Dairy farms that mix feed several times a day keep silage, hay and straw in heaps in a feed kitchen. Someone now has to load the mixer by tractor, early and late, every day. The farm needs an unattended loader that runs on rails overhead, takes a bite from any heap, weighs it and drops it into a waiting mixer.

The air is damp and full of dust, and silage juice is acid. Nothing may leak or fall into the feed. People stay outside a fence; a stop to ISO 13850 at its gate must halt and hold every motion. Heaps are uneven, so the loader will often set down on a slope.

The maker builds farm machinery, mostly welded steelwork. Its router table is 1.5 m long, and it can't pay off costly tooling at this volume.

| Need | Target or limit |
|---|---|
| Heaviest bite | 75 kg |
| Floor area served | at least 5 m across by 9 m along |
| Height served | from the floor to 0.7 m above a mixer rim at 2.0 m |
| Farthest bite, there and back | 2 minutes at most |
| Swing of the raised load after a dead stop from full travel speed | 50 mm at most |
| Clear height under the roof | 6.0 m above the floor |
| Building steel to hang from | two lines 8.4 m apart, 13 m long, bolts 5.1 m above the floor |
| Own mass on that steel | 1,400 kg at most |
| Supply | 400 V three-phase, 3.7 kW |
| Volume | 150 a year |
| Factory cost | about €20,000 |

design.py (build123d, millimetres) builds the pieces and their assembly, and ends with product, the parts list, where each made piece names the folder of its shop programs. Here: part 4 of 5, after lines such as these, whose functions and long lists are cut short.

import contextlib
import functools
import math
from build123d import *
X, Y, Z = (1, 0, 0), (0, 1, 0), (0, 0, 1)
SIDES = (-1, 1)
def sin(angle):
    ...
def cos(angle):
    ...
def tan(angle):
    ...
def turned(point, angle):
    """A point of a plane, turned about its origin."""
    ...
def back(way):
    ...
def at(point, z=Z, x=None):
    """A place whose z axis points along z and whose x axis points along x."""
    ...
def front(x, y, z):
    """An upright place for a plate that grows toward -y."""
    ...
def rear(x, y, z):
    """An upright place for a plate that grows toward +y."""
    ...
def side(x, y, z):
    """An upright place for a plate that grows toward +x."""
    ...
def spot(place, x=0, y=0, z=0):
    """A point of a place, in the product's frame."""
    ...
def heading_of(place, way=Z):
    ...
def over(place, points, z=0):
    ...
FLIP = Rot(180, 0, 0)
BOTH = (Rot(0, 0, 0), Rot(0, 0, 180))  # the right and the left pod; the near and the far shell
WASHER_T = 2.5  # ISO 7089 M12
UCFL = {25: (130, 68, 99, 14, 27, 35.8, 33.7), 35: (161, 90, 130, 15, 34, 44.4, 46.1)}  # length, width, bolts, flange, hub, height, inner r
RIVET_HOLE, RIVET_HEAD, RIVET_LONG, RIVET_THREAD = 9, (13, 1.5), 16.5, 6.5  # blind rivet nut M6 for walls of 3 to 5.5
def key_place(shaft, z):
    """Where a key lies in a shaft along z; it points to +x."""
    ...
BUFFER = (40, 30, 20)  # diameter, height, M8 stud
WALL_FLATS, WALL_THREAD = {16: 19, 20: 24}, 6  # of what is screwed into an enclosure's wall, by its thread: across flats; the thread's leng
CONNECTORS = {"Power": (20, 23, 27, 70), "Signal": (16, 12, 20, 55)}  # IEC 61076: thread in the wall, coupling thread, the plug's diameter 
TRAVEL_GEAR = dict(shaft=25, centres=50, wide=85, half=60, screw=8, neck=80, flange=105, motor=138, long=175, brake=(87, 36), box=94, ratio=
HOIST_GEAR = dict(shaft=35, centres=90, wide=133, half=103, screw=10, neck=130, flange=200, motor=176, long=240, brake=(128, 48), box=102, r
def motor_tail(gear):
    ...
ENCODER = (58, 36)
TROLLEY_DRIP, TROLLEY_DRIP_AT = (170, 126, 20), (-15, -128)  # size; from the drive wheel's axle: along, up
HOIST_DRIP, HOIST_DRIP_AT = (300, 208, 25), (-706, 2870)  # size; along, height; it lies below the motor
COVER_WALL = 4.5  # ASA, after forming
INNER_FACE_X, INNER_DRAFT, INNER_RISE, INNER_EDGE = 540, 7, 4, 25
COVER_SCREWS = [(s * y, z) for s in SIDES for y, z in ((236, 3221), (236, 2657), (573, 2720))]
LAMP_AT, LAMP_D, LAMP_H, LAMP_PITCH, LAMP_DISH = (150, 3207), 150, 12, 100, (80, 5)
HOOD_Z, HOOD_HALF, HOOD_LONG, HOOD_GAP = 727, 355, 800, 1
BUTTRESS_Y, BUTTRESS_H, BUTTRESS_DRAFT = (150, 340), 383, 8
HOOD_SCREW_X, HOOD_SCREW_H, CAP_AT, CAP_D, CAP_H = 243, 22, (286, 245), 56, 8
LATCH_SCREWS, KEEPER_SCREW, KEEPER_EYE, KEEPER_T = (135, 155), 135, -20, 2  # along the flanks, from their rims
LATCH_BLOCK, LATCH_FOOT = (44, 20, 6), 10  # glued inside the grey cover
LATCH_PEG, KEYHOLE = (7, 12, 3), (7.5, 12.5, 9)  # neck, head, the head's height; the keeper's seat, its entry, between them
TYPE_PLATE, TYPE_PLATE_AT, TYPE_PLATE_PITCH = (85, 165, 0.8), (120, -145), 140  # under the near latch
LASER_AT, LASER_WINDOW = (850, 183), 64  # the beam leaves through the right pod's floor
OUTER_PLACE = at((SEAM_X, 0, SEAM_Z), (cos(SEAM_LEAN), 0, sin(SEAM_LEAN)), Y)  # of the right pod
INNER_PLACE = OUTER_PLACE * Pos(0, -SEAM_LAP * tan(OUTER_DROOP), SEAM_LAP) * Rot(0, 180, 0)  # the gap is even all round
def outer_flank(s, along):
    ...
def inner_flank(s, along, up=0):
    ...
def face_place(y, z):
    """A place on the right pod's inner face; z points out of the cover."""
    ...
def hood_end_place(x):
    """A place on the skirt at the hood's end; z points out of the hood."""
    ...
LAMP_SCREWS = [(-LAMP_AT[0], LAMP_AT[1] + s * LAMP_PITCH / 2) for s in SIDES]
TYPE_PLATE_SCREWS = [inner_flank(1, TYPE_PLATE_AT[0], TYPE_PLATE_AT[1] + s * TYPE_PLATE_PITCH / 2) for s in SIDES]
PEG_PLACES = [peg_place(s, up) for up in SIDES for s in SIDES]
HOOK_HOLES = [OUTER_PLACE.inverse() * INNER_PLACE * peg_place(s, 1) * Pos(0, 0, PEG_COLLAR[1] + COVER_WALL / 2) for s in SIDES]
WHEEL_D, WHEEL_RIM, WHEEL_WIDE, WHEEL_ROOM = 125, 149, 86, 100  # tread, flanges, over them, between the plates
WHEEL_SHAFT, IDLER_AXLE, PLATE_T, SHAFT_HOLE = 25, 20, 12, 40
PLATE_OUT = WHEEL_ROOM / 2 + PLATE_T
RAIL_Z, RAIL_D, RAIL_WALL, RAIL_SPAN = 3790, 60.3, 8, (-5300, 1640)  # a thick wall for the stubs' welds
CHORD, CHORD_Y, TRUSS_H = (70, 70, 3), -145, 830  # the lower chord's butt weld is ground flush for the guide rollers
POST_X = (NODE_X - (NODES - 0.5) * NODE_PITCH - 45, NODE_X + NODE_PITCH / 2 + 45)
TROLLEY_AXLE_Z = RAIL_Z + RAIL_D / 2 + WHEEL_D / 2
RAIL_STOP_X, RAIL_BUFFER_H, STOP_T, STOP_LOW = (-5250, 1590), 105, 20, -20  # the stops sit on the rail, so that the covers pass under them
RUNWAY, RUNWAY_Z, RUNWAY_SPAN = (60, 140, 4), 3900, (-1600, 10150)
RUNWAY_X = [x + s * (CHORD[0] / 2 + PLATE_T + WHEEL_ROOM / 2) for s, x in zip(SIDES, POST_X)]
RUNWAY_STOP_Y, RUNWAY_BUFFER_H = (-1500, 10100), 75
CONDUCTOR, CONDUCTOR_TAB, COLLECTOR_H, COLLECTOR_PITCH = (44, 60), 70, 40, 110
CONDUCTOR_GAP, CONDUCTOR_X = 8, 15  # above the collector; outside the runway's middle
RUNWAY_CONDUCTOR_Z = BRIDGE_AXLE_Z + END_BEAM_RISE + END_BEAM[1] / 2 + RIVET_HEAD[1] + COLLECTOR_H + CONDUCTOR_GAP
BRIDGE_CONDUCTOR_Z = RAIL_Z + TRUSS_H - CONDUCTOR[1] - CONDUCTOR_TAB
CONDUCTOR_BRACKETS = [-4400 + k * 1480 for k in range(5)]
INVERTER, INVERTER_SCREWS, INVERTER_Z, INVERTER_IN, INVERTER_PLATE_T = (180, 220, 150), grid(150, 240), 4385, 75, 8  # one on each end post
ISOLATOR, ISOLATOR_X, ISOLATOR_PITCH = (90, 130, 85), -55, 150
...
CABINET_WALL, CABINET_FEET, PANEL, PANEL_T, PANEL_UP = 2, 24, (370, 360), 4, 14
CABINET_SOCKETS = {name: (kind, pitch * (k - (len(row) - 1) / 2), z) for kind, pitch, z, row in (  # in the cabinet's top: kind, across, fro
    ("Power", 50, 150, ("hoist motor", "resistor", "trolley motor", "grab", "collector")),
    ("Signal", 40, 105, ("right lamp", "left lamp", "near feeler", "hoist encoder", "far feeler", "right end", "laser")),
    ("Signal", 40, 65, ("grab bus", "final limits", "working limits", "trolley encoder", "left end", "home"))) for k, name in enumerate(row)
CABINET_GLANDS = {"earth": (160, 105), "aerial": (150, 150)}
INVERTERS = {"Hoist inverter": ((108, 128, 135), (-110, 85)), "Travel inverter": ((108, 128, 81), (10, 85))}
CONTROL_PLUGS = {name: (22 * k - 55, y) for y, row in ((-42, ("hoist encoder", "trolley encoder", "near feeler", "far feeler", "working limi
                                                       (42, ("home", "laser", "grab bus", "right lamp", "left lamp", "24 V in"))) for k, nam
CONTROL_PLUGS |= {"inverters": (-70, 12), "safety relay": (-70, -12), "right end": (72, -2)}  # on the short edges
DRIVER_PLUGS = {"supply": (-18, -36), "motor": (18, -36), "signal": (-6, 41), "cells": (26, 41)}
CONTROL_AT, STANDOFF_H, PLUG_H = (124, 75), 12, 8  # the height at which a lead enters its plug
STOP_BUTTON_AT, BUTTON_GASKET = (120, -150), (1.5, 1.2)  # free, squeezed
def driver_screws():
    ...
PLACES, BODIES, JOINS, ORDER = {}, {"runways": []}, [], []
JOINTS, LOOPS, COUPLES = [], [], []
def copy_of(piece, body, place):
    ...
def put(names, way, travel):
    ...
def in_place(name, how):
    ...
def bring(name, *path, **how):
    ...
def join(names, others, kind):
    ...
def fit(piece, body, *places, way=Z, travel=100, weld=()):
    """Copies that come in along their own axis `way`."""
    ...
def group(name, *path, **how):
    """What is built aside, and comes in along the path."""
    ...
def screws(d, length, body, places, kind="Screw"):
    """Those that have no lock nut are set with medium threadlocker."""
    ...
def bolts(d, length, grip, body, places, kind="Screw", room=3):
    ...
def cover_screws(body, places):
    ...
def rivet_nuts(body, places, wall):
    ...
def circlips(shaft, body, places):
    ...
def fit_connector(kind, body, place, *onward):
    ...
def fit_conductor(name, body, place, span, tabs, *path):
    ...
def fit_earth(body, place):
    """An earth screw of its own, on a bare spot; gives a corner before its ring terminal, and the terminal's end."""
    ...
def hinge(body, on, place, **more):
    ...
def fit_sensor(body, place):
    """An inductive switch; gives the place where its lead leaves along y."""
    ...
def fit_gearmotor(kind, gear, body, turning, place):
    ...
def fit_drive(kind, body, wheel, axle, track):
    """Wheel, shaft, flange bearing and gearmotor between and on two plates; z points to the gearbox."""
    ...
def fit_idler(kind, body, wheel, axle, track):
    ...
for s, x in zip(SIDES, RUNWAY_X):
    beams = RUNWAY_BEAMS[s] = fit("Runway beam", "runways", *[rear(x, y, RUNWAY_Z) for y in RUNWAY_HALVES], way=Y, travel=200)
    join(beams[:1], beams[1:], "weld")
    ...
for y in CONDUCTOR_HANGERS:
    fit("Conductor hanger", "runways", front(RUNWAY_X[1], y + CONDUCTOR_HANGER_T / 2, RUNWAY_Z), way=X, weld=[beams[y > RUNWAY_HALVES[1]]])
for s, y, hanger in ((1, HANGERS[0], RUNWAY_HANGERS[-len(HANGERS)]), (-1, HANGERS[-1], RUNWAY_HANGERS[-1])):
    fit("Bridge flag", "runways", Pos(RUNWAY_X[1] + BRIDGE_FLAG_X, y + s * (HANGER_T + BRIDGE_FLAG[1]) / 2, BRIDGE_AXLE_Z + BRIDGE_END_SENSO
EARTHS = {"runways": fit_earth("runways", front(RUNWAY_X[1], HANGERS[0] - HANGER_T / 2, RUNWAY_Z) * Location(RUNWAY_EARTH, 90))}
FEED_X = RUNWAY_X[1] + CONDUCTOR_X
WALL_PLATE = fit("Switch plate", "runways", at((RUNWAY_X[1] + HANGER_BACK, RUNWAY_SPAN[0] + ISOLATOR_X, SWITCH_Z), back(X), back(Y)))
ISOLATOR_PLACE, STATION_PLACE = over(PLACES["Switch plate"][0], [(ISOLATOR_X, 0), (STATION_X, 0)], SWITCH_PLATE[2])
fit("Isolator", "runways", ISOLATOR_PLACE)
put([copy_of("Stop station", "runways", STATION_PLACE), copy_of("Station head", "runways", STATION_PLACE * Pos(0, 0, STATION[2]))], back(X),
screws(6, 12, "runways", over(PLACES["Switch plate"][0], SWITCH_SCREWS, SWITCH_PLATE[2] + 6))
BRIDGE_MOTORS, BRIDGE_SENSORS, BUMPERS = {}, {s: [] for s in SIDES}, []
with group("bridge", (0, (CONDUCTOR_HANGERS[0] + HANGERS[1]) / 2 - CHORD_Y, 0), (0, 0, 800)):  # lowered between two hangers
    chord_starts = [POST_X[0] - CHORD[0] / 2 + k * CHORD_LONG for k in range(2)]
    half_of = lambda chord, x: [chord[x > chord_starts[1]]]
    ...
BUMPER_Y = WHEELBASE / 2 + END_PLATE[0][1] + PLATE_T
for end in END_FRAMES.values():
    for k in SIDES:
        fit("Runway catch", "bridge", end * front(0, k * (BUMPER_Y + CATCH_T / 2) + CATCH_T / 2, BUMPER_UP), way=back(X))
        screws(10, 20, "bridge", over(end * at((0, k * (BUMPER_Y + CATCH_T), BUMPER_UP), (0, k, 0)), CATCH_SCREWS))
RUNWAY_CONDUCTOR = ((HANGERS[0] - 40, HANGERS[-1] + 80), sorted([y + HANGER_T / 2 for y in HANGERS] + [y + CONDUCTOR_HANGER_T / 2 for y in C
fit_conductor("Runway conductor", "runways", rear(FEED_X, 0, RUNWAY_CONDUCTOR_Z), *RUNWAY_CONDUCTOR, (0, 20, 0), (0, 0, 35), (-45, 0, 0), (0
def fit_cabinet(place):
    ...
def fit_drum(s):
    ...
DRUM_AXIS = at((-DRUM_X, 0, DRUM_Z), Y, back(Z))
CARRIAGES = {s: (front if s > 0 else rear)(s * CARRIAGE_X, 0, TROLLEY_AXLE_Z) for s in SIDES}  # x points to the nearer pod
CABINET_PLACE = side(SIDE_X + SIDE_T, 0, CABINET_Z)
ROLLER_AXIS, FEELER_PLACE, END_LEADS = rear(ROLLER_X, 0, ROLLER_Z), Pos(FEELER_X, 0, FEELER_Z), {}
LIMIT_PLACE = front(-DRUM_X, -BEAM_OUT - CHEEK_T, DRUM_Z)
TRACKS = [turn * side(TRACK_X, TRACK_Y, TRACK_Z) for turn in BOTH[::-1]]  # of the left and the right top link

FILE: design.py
with group("trolley", (0, 0, 20), (0, 500, 0)):
    near, far = BEAMS = fit("Top beam", "trolley", *[side(0, s * BEAM_Y, BEAM_Z) for s in SIDES], way=Y)
    for beam, place in zip(BEAMS, PLACES["Top beam"]):
        fit("Foot sleeve", "trolley", *[place * p for p in FOOT_SLEEVES], weld=[beam])
        fit("Beam sleeve", "trolley", *[place * p for p in BEAM_SLEEVES], weld=[beam])
        rivet_nuts("trolley", [place * FEELER_RIVET], [beam])
    head = fit("Head plate", "trolley", Pos(0, 0, BEAM_TOP), weld=BEAMS)
    fit("Top lug", "trolley", *[side(s * (AXLE_SPACER[2] / 2 - SLOT_SEAT - LUG_T / 2) - LUG_T / 2, 0, TOP_PIVOT_Z) for s in SIDES], way=back(Y), weld=head)
    for track, beam in zip(TRACKS, BEAMS):
        fit("Track plate", "trolley", *[track * Pos(0, 0, s * (TRACK_HALF + SLOT_SEAT + LUG_T / 2) - LUG_T / 2) for s in SIDES], way=back(Y), weld=[beam])
    fit("Slot grommet", "trolley", *PLACES["Top lug"], travel=20)
    with group("strap rollers", (-ROLLER_X, 0, 0), (0, 0, -200)):
        fit("Roller axle", "trolley", ROLLER_AXIS)
        circlips(ROLLER_AXLE, "trolley", [ROLLER_AXIS * p for p in ROLLER_CLIPS[:2]])
        for s, name in zip(SIDES, ("near strap roller", "far strap roller")):
            with group(name, (0, s * 80, 0)):
                roller = fit("Strap roller", name, ROLLER_AXIS * Pos(0, 0, s * STRAP_Y))
                for k in SIDES:
                    seat = ROLLER_AXIS * at((0, 0, s * STRAP_Y + k * ROLLER_RECESS), (0, 0, k))
                    rings = [copy_of("Roller outer ring", name, seat), copy_of("Roller inner ring", "trolley", seat)]
                    put(rings, heading_of(seat), 20)
                    join(rings[:1], roller, "press")
            hinge(name, "trolley", ROLLER_AXIS * Pos(0, 0, s * STRAP_Y))
        circlips(ROLLER_AXLE, "trolley", [ROLLER_AXIS * p for p in ROLLER_CLIPS[2:]])
    for s in SIDES:
        put([copy_of("Axle shim", "trolley", ROLLER_AXIS * at((0, 0, s * ROLLER_END), (0, 0, s)))], back(Z), 50)
    screws(12, 80, "trolley", [at((ROLLER_X, s * BEAM_OUT, ROLLER_Z), (0, s, 0)) for s in SIDES])
    for (s, carriage), kind, name in zip(CARRIAGES.items(), ("Drive", "Idler"), ("left", "right")):
        foot = Location((s * sum(FOOT_X) / 2, 0, BEAM_TOP), 90 - 90 * s)
        behind, ahead = (carriage * Pos(0, 0, z) for z in ((WHEEL_ROOM / 2, -PLATE_OUT) if s < 0 else (-PLATE_OUT, WHEEL_ROOM / 2)))
        with group(f"{name} carriage", (0, 0, 100)):
            plate = fit("Foot plate", "trolley", foot)
            hook = fit(f"{kind} hook", "trolley", behind, way=Y, weld=plate)
            fit("Gusset", "trolley", side(s * sum(FOOT_X) / 2 - PLATE_T / 2, PLATE_OUT, FOOT_TOP), way=X, weld=plate + hook)
            cap = fit("Carriage cap", "trolley", carriage, way=Y, weld=hook)
            face = fit(f"{kind} face", "trolley", ahead, way=Y, weld=cap)
            fit("Upper guide boss", "trolley", front(s * (CARRIAGE_X + GUIDE_X), -PLATE_OUT, TROLLEY_AXLE_Z + GUIDE_UP[1]), weld=face)
            fit("Cable saddle", "trolley", foot, way=back(Z), travel=20)
            screws(5, 12, "trolley", [foot * Pos(0, 0, -SADDLE_FOOT) * FLIP], "Button screw")
            END_LEADS[name] = fit_sensor("trolley", front(s * (CARRIAGE_X + END_SENSOR[0]), -PLATE_OUT, TROLLEY_AXLE_Z + END_SENSOR[1]))
            if s < 0:
                fit("Trolley drip tray", "trolley", Pos(TROLLEY_DRIP_AT[0] - CARRIAGE_X, PLATE_OUT + TROLLEY_DRIP[1] / 2, TROLLEY_AXLE_Z + TROLLEY_DRIP_AT[1]), way=Y, weld=hook)
                TROLLEY_MOTOR = fit_drive("Grooved", "trolley", "trolley wheel", carriage, RAILS[1])
            else:
                fit_idler("Grooved", "trolley", "trolley idler", carriage * FLIP, RAILS[1])
                HOME_LEAD = fit_sensor("trolley", ahead * Pos(*HOME_SENSOR, PLATE_T))
                mast = fit("Mast", "trolley", Pos(CARRIAGE_X, 0, TROLLEY_AXLE_Z + CARRIAGE_TOP), weld=cap)
                TROLLEY_COLLECTOR = Pos(CARRIAGE_X, 0, BRIDGE_CONDUCTOR_Z - CONDUCTOR_GAP - COLLECTOR_H)
                fit("Mast plate", "trolley", TROLLEY_COLLECTOR * Pos(0, 0, -MAST_PLATE_T), weld=mast)
                fit("Collector", "trolley", TROLLEY_COLLECTOR)
                screws(6, 12, "trolley", over(TROLLEY_COLLECTOR, [(k * COLLECTOR_PITCH / 2, 0) for k in SIDES], 6))
        bolts(12, 110, BEAM[1] + FOOT_T, "trolley", [Pos(s * x, k * BEAM_Y, FOOT_TOP) for x in FOOT_BOLT_X for k in SIDES])
    for turn, name in zip(BOTH, ("right", "left")):
        with group(f"{name} side frame", heading_of(turn, (450, 0, 0))):
            plate = fit("Side plate", "trolley", turn * side(SIDE_X, 0, CABINET_Z))
            cheeks = fit("Side cheek", "trolley", *[turn * front(DRUM_X, y, DRUM_Z) for y in (-BEAM_OUT, BEAM_OUT + CHEEK_T)], way=X, weld=plate)
            if name == "right":
                fit("Cabinet boss", "trolley", *over(CABINET_PLACE, CABINET_SCREWS), weld=plate)
            else:
                fit("Hoist drip tray", "trolley", Pos(HOIST_DRIP_AT[0], BEAM_OUT + CHEEK_T + HOIST_DRIP[1] / 2, HOIST_DRIP_AT[1]), way=Y, weld=cheeks[:1])
            rivet_nuts("trolley", [turn * at((SIDE_X, *p), back(X)) for p in COVER_SCREWS + LAMP_SCREWS], plate)
            with group(f"{name} inner cover", heading_of(turn, (-300, 0, 0))):
                cover = fit("Inner cover", "trolley", turn * INNER_PLACE)
                join(in_place(copy_of("Seam seal", "trolley", turn * INNER_PLACE), "wound"), cover, "glue")
                join(fit("Latch block", "trolley", *[turn * INNER_PLACE * inner_flank(s, 0) * Pos(0, 0, -COVER_WALL - LATCH_BLOCK[2] - 0.1) for s in SIDES], way=back(Z)), cover, "glue")
                fit("Type plate", "trolley", turn * INNER_PLACE, way=heading_of(inner_flank(1, *TYPE_PLATE_AT)), travel=20)
                bolts(5, 16, TYPE_PLATE[2] + COVER_WALL, "trolley", [turn * INNER_PLACE * p * Pos(0, 0, TYPE_PLATE[2]) for p in TYPE_PLATE_SCREWS], "Button screw")
                fit("Cover peg", "trolley", *[turn * INNER_PLACE * p for p in PEG_PLACES], travel=20)
                screws(5, 12, "trolley", [turn * INNER_PLACE * p * Pos(0, 0, -COVER_WALL) * FLIP for p in PEG_PLACES], "Button screw")
            cover_screws("trolley", [turn * face_place(*p) for p in COVER_SCREWS])
            fit("Lamp", "trolley", turn * face_place(-LAMP_AT[0], LAMP_AT[1]), travel=30)
            screws(6, 30, "trolley", [turn * face_place(*p) * Pos(0, 0, LAMP_H - 6) for p in LAMP_SCREWS])
        bolts(12, 90, BEAM[0] + CHEEK_T, "trolley", [turn * at((x, s * BEAM_IN, BEAM_Z), (0, -s, 0)) for x in SIDE_BOLT_X for s in SIDES])
    with group("winch", (-250, 0, 0)):
        fit("Drum shaft", "drum", DRUM_AXIS)
        fit("Key 35", "drum", *[DRUM_AXIS * key_place(DRUM_SHAFT, z) for z in DRUM_KEYS[:2]], travel=15)
        DRUM_BEARINGS = [at((-DRUM_X, s * BEAM_OUT, DRUM_Z), (0, -s, 0), Z) for s in SIDES]
        for s, bearing in zip(SIDES, DRUM_BEARINGS):
            fit_drum(s)
            put([copy_of("Bearing housing 35", "trolley", bearing), copy_of("Bearing ring 35", "drum", bearing)], (0, s, 0), 230)
        fit("Key 35", "drum", DRUM_AXIS * key_place(DRUM_SHAFT, DRUM_KEYS[2]), travel=15)
    for bearing in DRUM_BEARINGS:
        ears = [(s * UCFL[DRUM_SHAFT][2] / 2, 0) for s in SIDES]
        fit("Washer M12", "trolley", *over(bearing, ears, UCFL[DRUM_SHAFT][3]), travel=22)
        bolts(12, 45, CHEEK_T + UCFL[DRUM_SHAFT][3] + WASHER_T, "trolley", [p * FLIP for p in over(bearing, ears, -CHEEK_T)])
    TORQUE_SEAT = rear(-TORQUE_PIN[0], BEAM_OUT + CHEEK_T, TORQUE_PIN[1])
    with group("hoist drive", (0, DRUM_SHAFT_SPAN[1] - ARM_Y + 5, 0), (-400, 0, 0)):
        arm = fit("Torque arm", "trolley", DRUM_AXIS * Pos(0, 0, ARM_Y))
        fit("Torque spacer", "trolley", TORQUE_SEAT, way=back(Z), weld=arm)
        HOIST_MOTOR = fit_gearmotor("Hoist", HOIST_GEAR, "trolley", "drum", DRUM_AXIS * Pos(0, 0, HOIST_FACE))
    limit_set = lambda z: fit("Set screw", "drum", LIMIT_PLACE * at((-LIMIT_FLAT - 10, 0, z), back(X)), travel=25)
    fit("Limit stub", "drum", LIMIT_PLACE, travel=30)
    limit_set(-DRUM_SHAFT_SPAN[0] - BEAM_OUT - CHEEK_T - LIMIT_SET)
    fit("Limit coupling", "drum", LIMIT_PLACE * Pos(0, 0, COUPLING_UP), travel=20)
    put([copy_of("Limit switch", "trolley", LIMIT_PLACE), copy_of("Limit shaft", "drum", LIMIT_PLACE)], back(Y), 80)
    screws(6, 10, "trolley", over(LIMIT_PLACE, LIMIT_SCREWS, LIMIT_FOOT_T))
    for z in COUPLING_SETS:
        limit_set(COUPLING_UP + z)
    bring(copy_of("Screw M12x55", "trolley", TORQUE_SEAT * Pos(0, 0, -CHEEK_T) * FLIP), (0, -58, 0), (350, 0, 0), (0, 0, -300))
    fit("Lock nut M12", "trolley", TORQUE_SEAT * Pos(0, 0, HOIST_FACE - BEAM_OUT - CHEEK_T), travel=220)
    with group("feelers", (0, 0, -3), (-300, 0, 0)):
        fit("Feeler plate", "trolley", FEELER_PLACE * Pos(0, 0, -FEELER_PLATE_T))
        for s, name in zip(SIDES, ("near feeler", "far feeler")):
            feeler = FEELER_PLACE * Pos(0, s * STRAP_Y)
            put([copy_of("Feeler switch", "trolley", feeler), copy_of("Feeler lever", name, feeler)], Z, 50)
            hinge(name, "trolley", feeler * rear(FEELER_ROOT[0], -13, FEELER_ROOT[1]), range=[-12, 40], holds_by="load")  # the taut strap holds it up, between -7 and 3; it trips at 20
            screws(4, 35, "trolley", over(feeler, [(0, k * FEELER_PITCH / 2) for k in SIDES], FEELER[2]))
    for seat in over(FEELER_PLACE, [(0, s * BEAM_Y) for s in SIDES], -FEELER_PLATE_T):
        bring(copy_of("Button screw M6x25", "trolley", seat * FLIP), (0, 0, -250), (-300, 0, 0))
    LASER_PLACE = front(LASER_AT[0], BEAM_OUT - LASER_T, LASER_Z)
    fit("Laser bracket", "trolley", front(LASER_AT[0], BEAM_OUT, LASER_Z), travel=20)
    screws(6, 12, "trolley", [front(x, BEAM_OUT - LASER_T, z) for x, z in LASER_BOLTS])
    fit("Laser", "trolley", LASER_PLACE, travel=20)
    screws(5, 50, "trolley", over(LASER_PLACE, [(s * LASER_PITCH / 2, LASER[1] / 2) for s in SIDES], LASER[2]))
    RESISTOR_PLACE = rear(RESISTOR_AT[0], BEAM_OUT + CHEEK_T, RESISTOR_AT[1])
    fit("Brake resistor", "trolley", RESISTOR_PLACE)
    screws(6, 10, "trolley", over(RESISTOR_PLACE, [(0, s * RESISTOR_PITCH / 2) for s in SIDES], 3))
    EARTHS["trolley"] = fit_earth("trolley", front(TROLLEY_EARTH[0], BEAM_OUT, TROLLEY_EARTH[1]) * Rot(0, 0, -90))
    CABINET_DECK = fit_cabinet(CABINET_PLACE)

for s, name in zip(SIDES, ("left", "right")):
    seat = Pos(s * GUIDE_BLOCK_X, GUIDE_BLOCK_Y, FOOT_TOP)
    fit("Guide shim", "trolley", seat, way=(-s, 0, 0), travel=190)
    fit("Lower guide boss", "trolley", seat * Pos(0, 0, GUIDE_SHIM), way=(-s, 0, 0), travel=190)
    screws(10, 35, "trolley", [p * FLIP for p in over(seat, GUIDE_SCREWS, -FOOT_T)])
    for x, up, level in zip((GUIDE_BLOCK_X, CARRIAGE_X + GUIDE_X), GUIDE_UP, ("lower", "upper")):
        guide, roller = front(s * x, GUIDE_FACE, TROLLEY_AXLE_Z + up), f"{name} {level} guide"
        put([copy_of("Guide stud", "trolley", guide), copy_of("Guide roller", roller, guide)], back(Y), 30)
        hinge(roller, "trolley", guide)

BRIDGE_CONDUCTOR = ((-CONDUCTOR_BRACKETS[-1] - 100, -CONDUCTOR_BRACKETS[0] + 100), sorted(-x for x in CONDUCTOR_BRACKETS))  # it runs toward -x
fit_conductor("Bridge conductor", "bridge", at((0, 0, BRIDGE_CONDUCTOR_Z), back(X), back(Y)), *BRIDGE_CONDUCTOR, (-20, 0, 0), (0, 0, 35), (0, 100, 0))
fit("Aerial", "trolley", TROLLEY_COLLECTOR * Pos(*AERIAL_AT), travel=20)


# The scissor. A right link falls away from the viewer, a left one toward the viewer.
def link_name(s, k):
    return f"{'left' if s < 0 else 'right'} link {k}"


def link_place(s, k):
    """At the link's upper end: z runs down the link, y is up, x points to the other plane."""
    top = (0, TOP_PIVOT_Z) if k == 0 else (-s * ELBOW_Y, TOP_PIVOT_Z - (k - 0.5) * STAGE_H)
    return at((s * LINK_X, *top), (0, s * cos(LINK_LEAN), -sin(LINK_LEAN)), (-s, 0, 0))


def link_holes(k):
    return {0: (0, TRACK_RUN, LINK_PITCH / 2), STAGES: (0, LINK_PITCH / 2)}.get(k, (0, LINK_PITCH / 2, LINK_PITCH))


def axle_place(s, k, run):
    """An axle in this link; z points to the other plane."""
    return at((0, *spot(link_place(s, k), z=run)[1:]), (-s, 0, 0))


def fit_link(s, k):
    body, place = link_name(s, k), link_place(s, k)
    with group(body, (s * 60, 0, 0) if k else (0, 0, -150)):
        link = LINKS[body] = fit("Short link" if k else "Top link", body, place) if k in (0, STAGES) else fit("Long link", body, place * Pos(0, 0, LINK_PITCH / 2))
        seats = [place * at((LINK_X - SLEEVE_IN, 0, run), back(X)) for run in link_holes(k)]
        for seat, sleeve in zip(seats, fit("Link sleeve", body, *seats, travel=50, weld=link)):
            join(fit("Link bush", body, seat * FLIP, seat * Pos(0, 0, LINK_SLEEVE[1]), travel=20), [sleeve], "press")
    hinge(body, link_name(-s, k - 1) if k else link_name(-1, 0) if s > 0 else "top slide 1", side(*spot(place)))
    if k and s > 0:
        LOOPS.append({"between": [link_name(-1, k), body], "at": spot(place, z=LINK_PITCH / 2), "axis": list(X)})


def fit_axle(s, k, run, lugs=False, stops=()):
    """With a fold stop beside the left or the right plane for each side in stops."""
    body, place = link_name(s, k), axle_place(s, k, run)
    fit("Scissor axle", body, place, travel=2 * AXLE_TIP if lugs else 60)
    if not lugs:
        spacer = fit("Axle spacer", body, place * Pos(0, 0, -AXLE_SPACER[2] / 2), travel=170)
        for plane in stops:
            middle = -s * plane * ((AXLE_SPACER[2] - FOLD_STOP[2]) / 2 - FOLD_STOP_IN)
            join(fit("Fold stop", body, place * Pos(0, 0, middle - FOLD_STOP[2] / 2), travel=170), spacer, "press")


def fit_stage_clips(k):
    for s, link, run in [(-1, k, LINK_PITCH / 2)] + [(s, k - 1, link_holes(k - 1)[-1]) for s in SIDES]:
        circlips(AXLE_D, link_name(s, link), [axle_place(s, link, run) * p for p in AXLE_CLIPS])


def fit_slides(name, place, face, travel):
    """Two blocks that slide along the place's x, each loose on the axle; their flanges face each other, or outward if face is negative."""
    bodies = [f"{name} slide {n}" for n in (1, 2)]
    for body, turn in zip(bodies, (FLIP, Pos())):
        seat = place * turn * Pos(0, 0, face)
        bring(copy_of("Slide block", body, seat), heading_of(seat, (0, 0, -BLOCK[2] - 3)), (0, 0, -150))
        JOINTS.append({"name": body, "type": "slide", "on": "trolley", "moves": body, "at": spot(seat, z=SLOT_SEAT + LUG_T / 2), "axis": heading_of(place, X), "range": list(travel)})
    return bodies


def pin_slides(bodies, link, axle, place, clips):
    fit(axle, link, place, travel=2 * AXLE_TIP)
    circlips(AXLE_D, link, [place * p for p in clips])
    LOOPS.extend({"between": [body, link], "at": spot(place), "axis": list(X)} for body in bodies)


def fit_top_cross():
    top = side(0, 0, TOP_PIVOT_Z) * Rot(0, 0, 90)
    upright = fit_slides("top", top, -AXLE_SPACER[2] / 2, TOP_TRAVEL)
    for s, track, name in zip(SIDES, TRACKS, ("near", "far")):
        level = fit_slides(name, track, TRACK_HALF, TRACK_TRAVEL)
        fit_link(s, 0)
        pin_slides(level, link_name(s, 0), "Track axle", track, TRACK_CLIPS)
    pin_slides(upright[1:], link_name(-1, 0), "Scissor axle", top, AXLE_CLIPS)


LINKS = {}
fit_top_cross()
for k in range(STAGES):
    if k:
        fit_link(-1, k)
        fit_axle(-1, k, LINK_PITCH / 2, stops=SIDES if k == STAGES - 1 else ())
        fit_link(1, k)
        fit_stage_clips(k)
    for s in SIDES:
        fit_axle(s, k, link_holes(k)[-1], stops=[s])
fit_link(-1, STAGES)


# The grab
def fit_shell(body, turn, cheeks, stud, link_side, ram_levers=()):
    """The cheeks at -z and +z, and the link's stud on one of them; returns the shell's place."""
    shell = turn * side(0, -PIVOT_Y, PIVOT_Z) * Rot(0, 0, -OPEN)
    brow = math.degrees(math.atan2(BROW[1][1] - BROW[0][1], BROW[1][0] - BROW[0][0]))
    web = shell * at((*along(BROW[0], brow + 90, 2 * WEB_T), 0), (*turned((1, 0), brow - 90), 0), (*turned((1, 0), brow), 0))
    with group(body, (0, 0, -400)):
        first = fit(cheeks[0], body, shell * Pos(0, 0, -SHELL_HALF))
        lever = fit("Link lever", body, shell * Location((0, 0, -SHELL_IN), bearing_of(stud))) if link_side < 0 else []
        between = fit("Shell skin", body, shell) + fit("Back tube", body, shell * Location((*TUBE_CENTRE, -SHELL_IN), NAPE)) + fit("Shell web", body, web) + fit("Hub tube", body, shell)
        for z in ram_levers:
            fit("Ram lever", body, shell * Pos(0, 0, z), travel=120, weld=between[-1:])
        lever += fit("Link lever", body, shell * Location((0, 0, SHELL_IN - LINK_LEVER_T), bearing_of(stud))) if link_side > 0 else []
        both = first + fit(cheeks[1], body, shell * Pos(0, 0, SHELL_IN))
        join(between, both, "weld")
        join(lever, [between[-1], both[link_side > 0]], "weld")
        for s, cheek in zip(SIDES, both):
            end = shell * at((0, 0, s * (SHELL_HALF + PIVOT_BOSS[2])), (0, 0, s))
            boss = fit("Pivot boss", body, end, weld=[cheek])
            join(fit("Pivot bush", body, end, travel=30), boss, "press")
        for s in SIDES:
            knife = shell * at((MOUTH, KEEL + KNIFE[1] / 2, s * (SHELL_HALF + KNIFE[2])), (0, 0, -s))
            fit("Cheek knife", body, knife, way=back(Z))
            bolts(6, 20, KNIFE[2] + SHELL_CHEEK_T, body, [p * FLIP for p in over(knife, KNIFE_SCREWS)], "Countersunk screw")
        lip = shell * at((MOUTH, KEEL - LIP[1], 0), Y)
        fit("Lip", body, lip, way=back(Z))
        bolts(10, 25, LIP[1] + SKIN_T, body, [p * FLIP for p in over(lip, [(-LIP_SCREW, y) for y in LIP_SCREWS])], "Countersunk screw")
        fit("Shell lid", body, web * Pos(0, 0, WEB_T), travel=20)
        bolts(5, 16, 2 * WEB_T, body, over(web, LID_SCREWS, 2 * WEB_T), "Button screw")
    return shell


def fit_ram():
    """One actuator turns the far shell; the link takes the near one along."""
    place = BOTH[1] * at((RAM_X, RAM_REAR[0] - PIVOT_Y, PIVOT_Z + RAM_REAR[1]), back(Y), Z)
    names = [copy_of("Actuator housing", "actuator", place), copy_of("Actuator motor", "actuator", place), copy_of("Actuator rod", "actuator rod", place)]
    put(names, Z, 150)
    pins = [place * at((0, 0, z), back(Y)) for z in (0, RAM_SHUT)]
    for body, pin in zip(("grab", "far shell"), pins):
        head = pin * Pos(0, 0, RAM_GAP / 2 + LUG_T)
        fit("Ram pin", body, head, travel=76)
        fit("Lock nut M16", body, head * Pos(0, 0, -RAM_PIN_LONG) * FLIP, travel=24)
    hinge("actuator", "grab", pins[0])
    JOINTS.append({"name": "actuator rod", "type": "slide", "on": "actuator", "moves": "actuator rod", "at": spot(place, z=RAM_SHUT - 60), "axis": heading_of(place), "range": [-2, 198]})
    LOOPS.append({"between": ["actuator rod", "far shell"], "at": spot(pins[1]), "axis": list(X)})
    return place, names


def fit_grab_box(place):
    fit("Grab box", "grab", place)
    screws(5, 10, "grab", over(place, SUPPLY_SCREWS, 4))
    for kind, x, z in GRAB_SOCKETS.values():
        fit_connector(kind, "grab", place * front(x, -GRAB_BOX[1] / 2, z))
    fit("Driver board", "grab", place * Pos(*DRIVER_AT, BOSS_H))
    screws(3, 8, "grab", over(place, driver_screws(), BOSS_H + BOARD_T))
    fit("Grab box gasket", "grab", place, travel=20)
    fit("Grab box lid", "grab", place * Pos(0, 0, GRAB_BOX[2]), travel=20)
    screws(4, 12, "grab", over(place, GRAB_LID_SCREWS, GRAB_BOX[2] + GRAB_BOX_LID))


HOOD_PLACES = [turn * Pos(0, 0, HOOD_Z) for turn in BOTH]
TRAYS = [turn * Pos(TRAY_X, DECK_HALF + TRAY[1] / 2, DECK_TOP) for turn in BOTH]
CELL_PLACES = [Pos(0, s * STRAP_Y, DECK_TOP + CELL_LIFT) for s in SIDES]
FORK_Z = DECK_TOP + CELL_LIFT + CELL[2]

with group("grab", (55, 0, 0), (0, 0, -600)):
    deck = fit("Deck", "grab", Pos(0, 0, DECK_TOP - DECK_T))
    plates = fit("Frame plate", "grab", *[turn * side(FRAME_X, 0, PIVOT_Z) for turn in BOTH], weld=deck)
    fit("Deck rib", "grab", *[side(0, s * DECK_RIB_Y, DECK_TOP - DECK_T - DECK_RIB[1] / 2) for s in SIDES], way=back(Y), weld=deck + plates)
    fit("Ram lug", "grab", *[BOTH[1] * side(x, RAM_REAR[0] - PIVOT_Y, PIVOT_Z + RAM_REAR[1]) for x in RAM_PLATES], way=Y, weld=deck)
    for s, x in zip(SIDES, LUG_X):  # one pivot, so that the grab can tilt on a heap; its two straps level it
        lug = fit("Low lug", "grab", side(x, 0, LOW_PIVOT_Z), way=Y, weld=deck)
        join(fit("Lug bush", "grab", at((x + LUG_T * (s > 0), 0, LOW_PIVOT_Z), (s, 0, 0)), travel=30), lug, "press")
    for turn, hood, tray, plate in zip(BOTH, HOOD_PLACES, TRAYS, plates):
        seat = Pos(0, 0, -COVER_WALL - RIVET_HEAD[1])
        bar = fit("End bar", "grab", hood * hood_end_place(0) * seat * at((0, 0, -END_BAR[1] / 2), X), way=Y, weld=plates)
        rivet_nuts("grab", [hood * hood_end_place(s * HOOD_SCREW_X) * seat for s in SIDES], bar)
        fit("Tray", "grab", tray * Pos(0, 0, -TRAY[2]), weld=deck + [plate])
        fit("Hood post", "grab", *[turn * Pos(CAP_AT[0], s * CAP_AT[1], FRAME_Z[1]) for s in SIDES], weld=[plate])
    SHELLS = [fit_shell("near shell", BOTH[0], ("Cheek", "Link cheek"), NEAR_STUD, 1), fit_shell("far shell", BOTH[1], ("Lever cheek", "Cheek"), FAR_STUD, -1, RAM_PLATES)]
    for turn in BOTH:
        fit("Pivot shaft", "grab", turn * at((0, -PIVOT_Y, PIVOT_Z), X, Z), travel=600)
        keeper = turn * side(FRAME_X + FRAME_T, -PIVOT_Y, PIVOT_Z + KEEPER_UP)
        fit("Shaft keeper", "grab", keeper, way=Y, travel=20)
        screws(6, 12, "grab", over(keeper, [(s * KEEPER_PITCH / 2, 0) for s in SIDES], KEEPER[2]))
    hinge("far shell", "grab", SHELLS[1], range=[0, OPEN])
    STUDS = [SHELLS[0] * stud_place(NEAR_STUD) * Pos(0, 0, SHELL_HALF), SHELLS[1] * stud_place(FAR_STUD) * FLIP * Pos(0, 0, SHELL_HALF)]
    for body, seat in zip(("near shell", "far shell"), STUDS):
        fit("Link stud", body, seat)
        screws(8, 25, body, over(seat, STUD_SCREWS, STUD_FLANGE[1]))
    EYES = [spot(seat, z=STUD_SHOULDER + EYE[1] / 2) for seat in STUDS]
    toward = tuple((Vector(EYES[1]) - Vector(EYES[0])).normalized())
    with group("shell link", (40, 0, 0)):
        fit("Link rod", "shell link", at((Vector(EYES[0]) + Vector(EYES[1])) / 2, toward))
        for eye, way in zip(EYES, (toward, back(toward))):
            with group(f"rod end {EYES.index(eye) + 1}", [-30 * v for v in way]):
                fit("Rod end", "shell link", at(eye, X, way))
                fit("Thin nut M16", "shell link", at(Vector(eye) + Vector(way) * (LINK_SPAN - ROD_LONG) / 2, back(way)), way=back(Z), travel=35)
    for body, seat in zip(("near shell", "far shell"), STUDS):
        circlips(EYE[0], body, [seat * Pos(0, 0, STUD_GROOVE)])
    hinge("shell link", "far shell", side(*EYES[1]))
    hinge("near shell", "grab", SHELLS[0])
    LOOPS.append({"between": ["shell link", "near shell"], "at": EYES[0], "axis": list(X)})
    RAM_PLACE, RAM_PARTS = fit_ram()
    fit_grab_box(TRAYS[0])
    EARTHS["grab"] = fit_earth("grab", Location((*GRAB_EARTH, DECK_TOP), -90))
    fit("Grab supply", "grab", TRAYS[1])
    screws(5, 10, "grab", over(TRAYS[1], SUPPLY_SCREWS, 4))
    fit_connector("Power", "grab", TRAYS[1] * SUPPLY_INLET)
    for s, cell in zip(SIDES, CELL_PLACES):
        with group(f"strap anchor {s + 2}", (0, 0, 70)):
            fit("Load cell", "grab", cell)
            fit(f"Threaded rod M12x{CELL_ROD}", "grab", cell * Pos(0, 0, CELL_TAP - 2), way=back(Z), travel=20)
            fit("Nut M12", "grab", cell * Pos(0, 0, -10.8), cell * Pos(0, 0, -CELL_LIFT), way=back(Z), travel=80)
            fit("Strap fork", "grab", cell * at((0, 0, CELL[2]), back(X)), way=back(Y))
            screws(12, 20, "grab", [cell * Pos(0, 0, CELL[2] + FORK_T)], "Hex bolt")
        fit("Lock nut M12", "grab", Pos(0, s * STRAP_Y, DECK_TOP - DECK_T) * FLIP, travel=30)
        pin = front(0, s * STRAP_Y, FORK_Z + FORK_PIN)
        with group(f"strap end {s + 2}", (0, 0, 100)):
            join(fit("Strap eye", "grab", pin), fit("Strap spacer", "grab", pin * Pos(0, 0, -STRAP_ROOM / 2)), "tie")  # a sewn eye round its spacer
        bolts(8, 80, 2 * FORK[0], "grab", [at((0, s * (STRAP_Y + FORK[0]), FORK_Z + FORK_PIN), (0, s, 0))])
    fit_axle(-1, STAGES, LINK_PITCH / 2, lugs=True)
fit_link(1, STAGES)
fit_stage_clips(STAGES)
LOOPS.append({"between": [link_name(-1, STAGES), "grab"], "at": spot(Pos(0, 0, LOW_PIVOT_Z)), "axis": list(X)})


def tie_on(piece, body, place, *held):
    join(in_place(copy_of(piece, body, place), "tied"), held, "tie")


for k in range(STAGES + 1):
    for s in SIDES:
        body, place = link_name(s, k), link_place(s, k)
        if s > 0 and k:
            tie_on("Conduit tie", body, place * Pos(0, 0, TIE_AT[0]), *LINKS[body], *fit("Conduit", body, place, way=Y, travel=90))
        for run in [TRACK_RUN / 2] * (k == 0) + [TIE_AT[1]]:
            tie_on("Link tie", body, place * Pos(0, 0, run), *LINKS[body])
for x in BEAM_TIES:
    tie_on("Beam tie", "trolley", side(x, -BEAM_Y, BEAM_Z) * Rot(0, 0, 180), near)

# The covers
for hood in HOOD_PLACES:
    bring(copy_of("Hood half", "grab", hood), [0, 0, 400], heading_of(hood, (0, 900, 0)))
    cover_screws("grab", [hood * hood_end_place(s * HOOD_SCREW_X) for s in SIDES])
    fit("Hood cap", "grab", *over(hood, [(s * CAP_AT[0], CAP_AT[1]) for s in SIDES], BUTTRESS_H), travel=25)
for turn, name in zip(BOTH, ("right", "left")):
    hook = turn * OUTER_PLACE * HOOK_HOLES[0]
    swing = {"at": spot(hook), "axis": heading_of(turn, back(Y)), "angle": 2.5}  # out at the bottom, then up off the pegs
    with group(f"{name} outer cover", heading_of(turn * OUTER_PLACE, (0, 11, 2)), heading_of(turn * OUTER_PLACE, (0, 0, 50)), heading_of(turn, (500, 0, 0)), turn=swing):
        fit("Outer cover", "trolley", turn * OUTER_PLACE)
        for s in SIDES:
            fit("Latch keeper", "trolley", turn * OUTER_PLACE * outer_flank(s, 0) * Pos(0, 0, -COVER_WALL - KEEPER_T - 0.05), way=back(Z), travel=20)
            bolts(5, 16, KEEPER_T + COVER_WALL + 0.05, "trolley", [turn * OUTER_PLACE * outer_flank(s, KEEPER_SCREW)], "Button screw")
    for s in SIDES:
        latch = turn * INNER_PLACE * inner_flank(s, 0)
        bring(copy_of("Cover latch", "trolley", latch), heading_of(latch, (-KEYHOLE[2], 0, 0)), heading_of(latch, (0, 0, 40)))
        screws(5, 20, "trolley", over(latch, [(run, 0) for run in LATCH_SCREWS], LATCH_FOOT), "Button screw")


# ---------------------------------------------------------------- Cables
BEND = 3.5  # radius, in diameters
CABLES = []


def cable(d, *route, finish="black rubber"):
    """A cable from corner to corner; a body's name holds for the corners after it."""
    corners = []
    for item in route:
        if isinstance(item, str):
            body = item
        else:
            corners.append((body, Vector(*item)))
    legs = [b - a for (_, a), (_, b) in zip(corners, corners[1:])]
    runs = [0, *[BEND * d * tan(a.get_angle(b) / 2) for a, b in zip(legs, legs[1:])], 0]
    through = []
    for k, leg in enumerate(legs):
        way, share = leg.normalized(), min(1, (leg.length - 1) / (runs[k] + runs[k + 1] + 0.01))
        for (body, corner), run in ((corners[k], runs[k]), (corners[k + 1], -runs[k + 1])):
            through.append([body, [round(v, 2) for v in corner + way * run * share], [round(v, 4) for v in way]])
    CABLES.append({"d": d, "finish": finish, "through": through})


def power_lead(motor, gear, out):
    """The mouth of a motor's gland, and a corner before it."""
    return [spot(motor, gear["motor"] / 2 + 22, 0, gear["box"] + 56 + run) for run in (out, 0)]


def encoder_lead(motor, gear, out):
    return [spot(motor, z=motor_tail(gear) + ENCODER[1] + 14 + run) for run in (out, 0)]


def level(point, z):
    return point[0], point[1], z


def plug_lead(place, kind, out):
    """A corner before a plug, and the plug's tail."""
    return [spot(place, z=CONNECTORS[kind][3] + run) for run in (out, 0)]


# From the stop station by the isolator to the runway's conductor, and round the bridge
FEED = (FEED_X, RUNWAY_CONDUCTOR[0][0] - 30, RUNWAY_CONDUCTOR_Z + CONDUCTOR[1] / 2)
mouth = spot(ISOLATOR_PLACE, 0, ISOLATOR[1] / 2, 50)
cable(POWER_D, "runways", mouth, level(mouth, FEED[2]), (FEED_X, mouth[1], FEED[2]), FEED)
cable(ENCODER_D, "runways", spot(STATION_PLACE, -STATION[0] / 2, 0, 25), spot(ISOLATOR_PLACE, ISOLATOR[0] / 2, 0, 25))
UNDER, ABOVE = (INVERTER_Z + s * INVERTER[1] / 2 for s in SIDES)
mouth = spot(BRIDGE_COLLECTOR, 0, 20, 20)
cable(POWER_D, "bridge", mouth, (2265, *mouth[1:]), (2265, 20, 4225), (2265, 20, UNDER))
feed = (30 - BRIDGE_CONDUCTOR[0][0], 0, BRIDGE_CONDUCTOR_Z + CONDUCTOR[1] / 2)
cable(POWER_D, "bridge", (POST_X[1] - INVERTER_IN - INVERTER[0] / 2, 0, 4455), (2000, 0, 4455), (1800, *feed[1:]), feed)
for s, out in zip(SIDES, (150, 380)):
    corner, mouth = power_lead(BRIDGE_MOTORS[s][0], TRAVEL_GEAR, out)
    cable(BUS_D, "bridge", level(corner, UNDER), corner, mouth)
corner, mouth = encoder_lead(BRIDGE_MOTORS[1][0], TRAVEL_GEAR, 30)
cable(ENCODER_D, "bridge", (2200, -55, UNDER), (2200, -55, mouth[2]), (2200, -220, mouth[2]), corner, mouth)
corner, mouth = encoder_lead(BRIDGE_MOTORS[-1][0], TRAVEL_GEAR, 55)
cable(ENCODER_D, "bridge", level(corner, UNDER), corner, mouth)
for s, x, post in zip(SIDES, RUNWAY_X, POST_X):  # over the end beam's middle and along its outside, clear of the flags
    for lead, y, z in zip(BRIDGE_SENSORS[s][::-1], (-42, -30, -54), (4042, 4058, 4050)):
        inside, outside, mouth = post - s * 15, x + s * 85, spot(lead)
        cable(SENSOR_D, "bridge", (inside, y, UNDER), (inside, y, 4122), (outside, y, 4122), (outside, y, z), level(mouth, z), mouth)
for d, inset, up in ((POWER_D, 5, -8), (ENCODER_D, 30, 9)):  # supply and bus for the left inverter, inside the top chord
    z = RAIL_Z + TRUSS_H + up
    left, right = ([(x - s * inset, -60, ABOVE), (x - s * inset, -60, z), (x + s * 100, -60, z), (x + s * 100, CHORD_Y, z)] for s, x in zip(SIDES, POST_X))
    cable(d, "bridge", *right, *left[::-1])


# From the cabinet's plugs
def from_plug(name, rise):
    kind, x, z = CABINET_SOCKETS[name]
    tail = spot(CABINET_PLACE, x, CABINET[1] / 2 + CONNECTORS[kind][3], z)
    return ["trolley", tail, level(tail, rise)]


def from_gland(name, rise, *inside):
    """From a terminal in the cabinet up through a gland."""
    x, z = CABINET_GLANDS[name]
    return ["trolley", *[spot(CABINET_DECK, *p) for p in inside], spot(CABINET_PLACE, x, 170, z), level(spot(CABINET_PLACE, x, 0, z), rise)]


def trunk(lane, x, down=0):
    return (450, lane, TRUNK_Z - down), (x, lane, TRUNK_Z - down)


def on_link(s, k, run, out=0):
    return spot(link_place(s, k), -out, CABLE_UP, run)


def down_the_scissor(s):
    """On the links' backs, through a conduit at each near elbow and in a free loop at each far one."""
    route = [link_name(s, 0), on_link(s, 0, 5, 60), on_link(s, 0, 5), on_link(s, 0, 250)]
    for k in range(STAGES):
        end, place = link_holes(k)[-1], link_place(-s, k + 1)
        if s > 0:
            route += [on_link(s, k, end + 70), link_name(-s, k + 1), spot(place, 0, CABLE_UP + 8, -42), on_link(-s, k + 1, 90)]
        else:
            route += [on_link(s, k, end - 110), spot(link_place(s, k), -38, CABLE_UP + 12, end - 45), link_name(-s, k + 1)]
            route += [spot(place, x, CONDUIT_UP, z) for x, z in ((CONDUIT_END + 48, CONDUIT_OUT), (0, CONDUIT_OUT), (0, CONDUIT_RUN + 30))] + [on_link(-s, k + 1, 230)]
        s = -s
    return route


def to_grab_box(name, out):
    kind, x, z = GRAB_SOCKETS[name]
    return plug_lead(TRAYS[0] * front(x, -GRAB_BOX[1] / 2, z), kind, out)


corner, mouth = power_lead(HOIST_MOTOR[0], HOIST_GEAR, 80)
cable(POWER_D, *from_plug("hoist motor", 3535), *trunk(-8, -880), (-880, -8, corner[2]), (-880, *corner[1:]), corner, mouth)
mouth = spot(RESISTOR_PLACE, 0, RESISTOR[1] / 2, 20)
cable(BUS_D, *from_plug("resistor", 3455), (760, 20, 3455), (760, 150, 3400), (660, mouth[1], 3385), level(mouth, 3255), mouth)
corner, mouth = power_lead(TROLLEY_MOTOR[0], TRAVEL_GEAR, 70)
cable(BUS_D, *from_plug("trolley motor", 3545), *trunk(11, -125), (-125, 11, 3730), (-125, 300, 3730), (-400, 300, mouth[2]), (corner[0], 300, mouth[2]), corner, mouth)
cable(BUS_D, *from_plug("grab bus", 3525), *trunk(-19.5, -270), (-270, -19.5, 3575), *down_the_scissor(-1), on_link(1, STAGES, 340), on_link(1, STAGES, 400, 45), "grab", *to_grab_box("bus", 60))
cable(POWER_D, *from_plug("grab", 3480), (450, 0, TOP_PIVOT_Z), (290, -70, TOP_PIVOT_Z), *down_the_scissor(1),
      on_link(-1, STAGES, 320), on_link(-1, STAGES, 375, 50), "grab", *plug_lead(TRAYS[1] * SUPPLY_INLET, "Power", 55))
mouth = spot(TROLLEY_COLLECTOR, 0, 20, 20)
cable(POWER_D, *from_plug("collector", 3555), (500, 85, 3625), (160, 85, 3625), (160, 85, 3775), (440, 85, 3845), (440, 85, 4055), (mouth[0], 85, mouth[2]), mouth)
mouth = spot(TROLLEY_COLLECTOR, *AERIAL_AT, -10)
cable(SENSOR_D, *from_gland("aerial", 3600, (76, -75, 65), (76, -75, 130), (140, 60, 130)), (500, mouth[1], 3645), (180, mouth[1], 3645), (180, mouth[1], 3765), level(mouth, 3830), mouth)
corner, mouth = encoder_lead(HOIST_MOTOR[0], HOIST_GEAR, 55)
cable(ENCODER_D, *from_plug("hoist encoder", 3535), *trunk(2, -855), (-855, 2, corner[2]), corner, mouth)
corner, mouth = encoder_lead(TROLLEY_MOTOR[0], TRAVEL_GEAR, 50)
cable(ENCODER_D, *from_plug("trolley encoder", 3565), *trunk(20, -155), (-155, 20, 3710), (-155, 320, 3710), (-400, 320, mouth[2]), (corner[0], 320, mouth[2]), corner, mouth)
for s, name in zip(SIDES, ("near feeler", "far feeler")):
    mouth = spot(FEELER_PLACE, -FEELER[0] / 2, s * STRAP_Y, FEELER[2] / 2)
    cable(SENSOR_D, *from_plug(name, 3575), *trunk(s * 27.5, -745), (-745, *mouth[1:]), mouth)
for z, lane, x, name in zip(LIMIT_GLANDS, (2, 20), (-822, -836), ("final limits", "working limits")):
    mouth = spot(LIMIT_PLACE, 0, LIMIT[1] / 2 + 18, z)
    cable(SENSOR_D, *from_plug(name, 3525), *trunk(lane, -780, 7), (x, lane, 3610), (x, mouth[1], 3610), level(mouth, 3610), mouth)
OVER_CAP = 4025
for name, mouth, x, y in (("home", spot(HOME_LEAD), 400, 100), ("right end", spot(END_LEADS["right"]), 560, 112)):
    cable(SENSOR_D, *from_plug(name, 3555), (500, y, 3640), (235 - y, y, 3640), (235 - y, y, 3785), (x, y, 3855), (x, y, OVER_CAP), level(mouth, OVER_CAP), mouth)
mouth = spot(END_LEADS["left"])
cable(SENSOR_D, *from_plug("left end", 3525), *trunk(27.5, -180, 7), (-180, 70, 3690), (-180, 90, 3780), (-390, 90, 3800), (-390, 90, OVER_CAP), level(mouth, OVER_CAP), mouth)
mouth = spot(LASER_PLACE, 0, LASER[1], LASER[2] / 2)
cable(ENCODER_D, *from_plug("laser", 3425), level(mouth, 3425), mouth)
lamp = (INNER_FACE_X, -LAMP_AT[0], LAMP_AT[1])
cable(SENSOR_D, *from_plug("right lamp", 3420), (564, -120, 3420), (564, -120, 3280), (564, *lamp[1:]), lamp)
UNDER_BEAM = (-BEAM_IN - 10, BEAM_Z - BEAM[1] / 2 - SENSOR_D / 2 - 0.1)
PAST_TRACK = [(BEAM_TIES[1] - 20, *UNDER_BEAM), (-35, -132, 3570), (-125, -132, 3570), (BEAM_TIES[0] + 20, *UNDER_BEAM)]
cable(SENSOR_D, *from_plug("left lamp", 3545), (480, -120, 3555), (420, *UNDER_BEAM), *PAST_TRACK, (-440, *UNDER_BEAM), (-490, UNDER_BEAM[0], 3545), (-600, -40, 3525), (-600, -40, 3305), (-600, *LAMP_AT), (-lamp[0], *LAMP_AT))

# In the cabinet; places are measured from the mounting panel
PLUG_TOP, DECK_UP = STANDOFF_H + BOARD_T + PLUG_H, CABINET_FEET + CABINET_WALL + PANEL_UP + PANEL_T
INVERTER_TOP = INVERTERS["Hoist inverter"][1][1] + INVERTERS["Hoist inverter"][0][1] / 2


def wire(d, *route, finish="grey rubber"):
    cable(d, "trolley", *[spot(CABINET_DECK, *p) for p in route], finish=finish)


def at_socket(name, aside=0):
    _, x, z = CABINET_SOCKETS[name]
    return [(x + aside, CABINET[1] / 2 - WALL_THREAD - run, z - DECK_UP) for run in (26, 0)]


def at_board(name, rise):
    along_edge, across = CONTROL_PLUGS[name]
    return [(CONTROL_AT[0] - across, CONTROL_AT[1] + along_edge, z) for z in (PLUG_TOP, rise)]


wire(6, *at_socket("collector")[::-1], (100, -20, 106), (100, -20, 18), (100, -65, 18))  # mains to the terminals
wire(6, (118, -115, 20), (118, -165, 20), (-130, -165, 20), (-130, -132.5, 20))  # terminals to breaker
wire(6, (-120, -47.5, 30), (-120, -10, 30), (-77, -10, 30), (-77, -50, 30))  # breaker to first contactor
wire(6, (-77, -130, 50), (-77, -160, 50), (-29, -160, 50), (-29, -130, 50))  # first to second contactor
wire(6, (-44, -50, 50), (-44, -20, 50), (-90, -5, 50), (-90, 21, 50))  # second contactor to hoist inverter
wire(6, (-15, -50, 50), (-15, 21, 50))  # second contactor to travel inverter
wire(6, (-29, -50, 58), (-29, -22, 58), (-29, -22, 106), (50, 70, 106), *at_socket("grab"))  # second contactor to the grab
wire(6, (-145, -47.5, 45), (-145, -15, 45), (-185, -15, 45), (-185, -187, 45), (46, -187, 45), (46, -152.5, 45))  # breaker to control supply
wire(6, (-100, INVERTER_TOP, 106), *at_socket("hoist motor"))
wire(6, (-65, INVERTER_TOP, 106), (-65, 170, 106), *at_socket("resistor"))
wire(6, (0, INVERTER_TOP, 75), (0, 165, 75), *at_socket("trolley motor"))
wire(4, (56, -27.5, 60), (56, -5, 60), (74, 5, 112), *at_board("24 V in", 112)[::-1])  # 24 V to the board
wire(4, (36, -27.5, 30), (36, -5, 30), (14, -5, 30), (14, -40, 30))  # 24 V to the safety relay
wire(4, (*STOP_BUTTON_AT, 112.2), (*STOP_BUTTON_AT, 70), (80, -175, 60), (8, -175, 60), (8, -140, 60))  # stop button to relay
wire(4, (14, -40, 70), (14, -15, 70), (14, -15, 90), (14, 165, 90), *at_socket("final limits"))  # final cams to relay
wire(4, (2, -140, 36), (2, -175, 36), (-90, -175, 36), (-90, -130, 36))  # relay to the first contactor's coil
wire(4, (2, -40, 20), (2, -15, 20), (-29, -15, 20), (-29, -50, 20))  # relay to the second contactor's coil
wire(4, (14, -140, 33), (14, -175, 33), (76, -175, 33), (76, -135, 33))  # relay to the radio's safety channel
wire(4, *at_board("safety relay", 120), (8, -10, 120), (8, -60, 100))  # the relay's report
wire(4, *at_board("inverters", 42), (80, -12, 42), (80, -45, 42))  # CAN and 24 V from the board to the radio, and on to both inverters
wire(4, (72, -45, 25), (72, -16, 25), (30, -10, 45), (30, 21, 52))
wire(4, (-36, 21, 70), (-36, -4, 70), (-70, -4, 70), (-70, 21, 70))
for name in [n for n in CONTROL_PLUGS if n in CABINET_SOCKETS]:
    low, high = at_board(name, 62 - CONTROL_PLUGS[name][0] / 4)
    wire(4, low, high, (high[0], 172, high[2]), *at_socket(name))

# Under the hood
ACROSS, FLAT = DECK_TOP + POWER_D / 2 + 0.5, DECK_TOP + SENSOR_D / 2 + 0.5
corner, mouth = [spot(RAM_PLACE, RAM_MOTOR - 6, 0, z) for z in (-70, 12)]
cable(POWER_D, "actuator", mouth, "grab", corner, (-150, -65, 925), (-85, -65, ACROSS), (166, -65, ACROSS), *to_grab_box("actuator", 80))
corner, mouth = [spot(TRAYS[1], -SUPPLY[0] / 2 - run, -120, 25) for run in (65, 0)]
cable(POWER_D, "grab", mouth, corner, (20, -140, ACROSS), (210, -140, ACROSS), (210, -50, ACROSS), *to_grab_box("supply", 80))
for cell, name, way in zip(CELL_PLACES, ("near cell", "far cell"), ([(180, -STRAP_Y), (180, 5), (226, 50)], [(110, 55), (188, 55)])):
    corner, mouth = [spot(cell, CELL[0] / 2 + run, 0, CELL[2] / 2) for run in (20, 0)]
    cable(SENSOR_D, "grab", mouth, corner, level(corner, FLAT), *[level(p, FLAT) for p in way], *to_grab_box(name, 35))
for d, socket, plug, aside, along_plug, z in ((6, "supply", "supply", 0, 0, 46), (6, "actuator", "motor", 2, 0, 68), (4, "actuator", "signal", -5, 4, 62), (4, "bus", "signal", 0, -14, 50),
                                              (4, "far cell", "cells", 0, -6, 52), (4, "near cell", "cells", 0, 6, 52)):
    (_, x, up), (a, b), wall = GRAB_SOCKETS[socket], DRIVER_PLUGS[plug], WALL_THREAD - GRAB_BOX[1] / 2
    route = [(x + aside, wall, up), (x + aside, wall + 25, up), (a + along_plug, -70, z), (a + along_plug, b, z), (a + along_plug, b, BOSS_H + BOARD_T + PLUG_H)]
    cable(d, "grab", *[spot(TRAYS[0], *p) for p in route], finish="grey rubber")

# Earth leads: runway, bridge, trolley frame, grab frame, cabinet, the grab's socket
EARTH = "#7fb52a rubber"
for route in (["runways", *[(FEED_X + x, FEED[1] + 15, FEED[2]) for x in (CONDUCTOR[0] / 2, 100)], level(EARTHS["runways"][0], FEED[2]), EARTHS["runways"][1]],
              ["bridge", *[(EARTHS["bridge"][0][0], y, z) for y, z in ((-70, UNDER), (-70, 4225), (EARTHS["bridge"][0][1], 4225))], EARTHS["bridge"][1]],
              [*from_gland("earth", 3450, (118, -65, 20), (118, -20, 20), (118, -20, 85), (150, 120, 85)), *EARTHS["trolley"]],
              ["grab", *[spot(TRAYS[1], 62, -SUPPLY[1] / 2 - run, 18) for run in (0, 25)], *EARTHS["grab"]],
              ["trolley", *[spot(CABINET_DECK, 100, y, 10) for y in (-115, -185)], *EARTHS["cabinet"]]):
    cable(4, *route, finish=EARTH)
wire(4, (135, -65, 20), (135, -25, 20), (135, -25, 140), (56, 120, 120), *at_socket("grab", 6), finish=EARTH)

# The straps: from the drums over the rollers, and down to the grab
for y in [s * STRAP_Y + aside for s in SIDES for aside in STRANDS]:
    rim = lambda x, z, r: [round(x - r * sin(STRAP_LEAN), 2), y, round(z + r * cos(STRAP_LEAN), 2)]
    slope, down = [round(cos(STRAP_LEAN), 4), 0, round(sin(STRAP_LEAN), 4)], [0, 0, -1]
    for through in ([["trolley", rim(-DRUM_X, DRUM_Z, (COIL_D + STRAP_T) / 2), slope], ["trolley", rim(ROLLER_X, ROLLER_Z, -ROLLER_X), slope], ["trolley", [0, y, ROLLER_Z], down]],
                    [["trolley", [0, y, ROLLER_Z], down], ["grab", [0, y, FORK_Z + FORK_PIN + STRAP_EYE_H], down]]):
        CABLES.append({"d": STRAP_T, "finish": "black polyester", "through": through})

# ---------------------------------------------------------------- Axes
HOIST_ENDS = (-2150, 850)  # strap paid out; the coil grows by two thicknesses a turn
DRUM_RANGE = [round(180 * (COIL_D - math.sqrt(COIL_D**2 - 4 * STRAP_T * run / math.pi)) / STRAP_T, 1) for run in HOIST_ENDS]
WIND = round((HOIST_ENDS[1] - HOIST_ENDS[0]) / (DRUM_RANGE[1] - DRUM_RANGE[0]), 3)  # mm a degree: the mean of 1.02 to 1.28
BRIDGE_RANGE = [y - s * (BUFFER[1] + BUMPER_Y) - CHORD_Y for s, y in zip(SIDES, RUNWAY_STOP_Y)]

TROLLEY_RANGE = [x - s * (BUFFER[1] + CARRIAGE_X + CARRIAGE_HALF) for s, x in zip(SIDES, RAIL_STOP_X)]
JOINTS[:0] = [
    {"name": "bridge", "type": "slide", "on": "runways", "moves": "bridge", "at": [RUNWAY_X[1], CHORD_Y, RUNWAY_Z + RUNWAY[1] / 2], "axis": list(Y), "range": BRIDGE_RANGE, "lifts_off": True},  # its weight keeps it on; the catches end a lift of 4
    {"name": "trolley", "type": "slide", "on": "bridge", "moves": "trolley", "at": [0, 0, RAIL_Z], "axis": list(X), "range": TROLLEY_RANGE},
    {"name": "drum", "type": "hinge", "on": "trolley", "moves": "drum", "at": spot(DRUM_AXIS), "axis": list(Y), "range": DRUM_RANGE},
    {"name": "hoist", "type": "cord", "on": "trolley", "moves": "grab", "at": [0, 0, ROLLER_Z], "axis": list(back(Z)), "range": [round(WIND * angle, 1) for angle in DRUM_RANGE]},  # both straps as one cord midway between them
]
COUPLES.append({"follows": "hoist", "drive": "drum", "ratio": WIND, "drum": "Drum flange-3"})

# ---------------------------------------------------------------- Pieces
STEEL, STAINLESS, SHAFT_STEEL = "mild steel S235", "stainless steel 304", "steel C45"
RED, GREY, BLACK = "#c8201c paint", "#b4b9bd paint", "black paint"
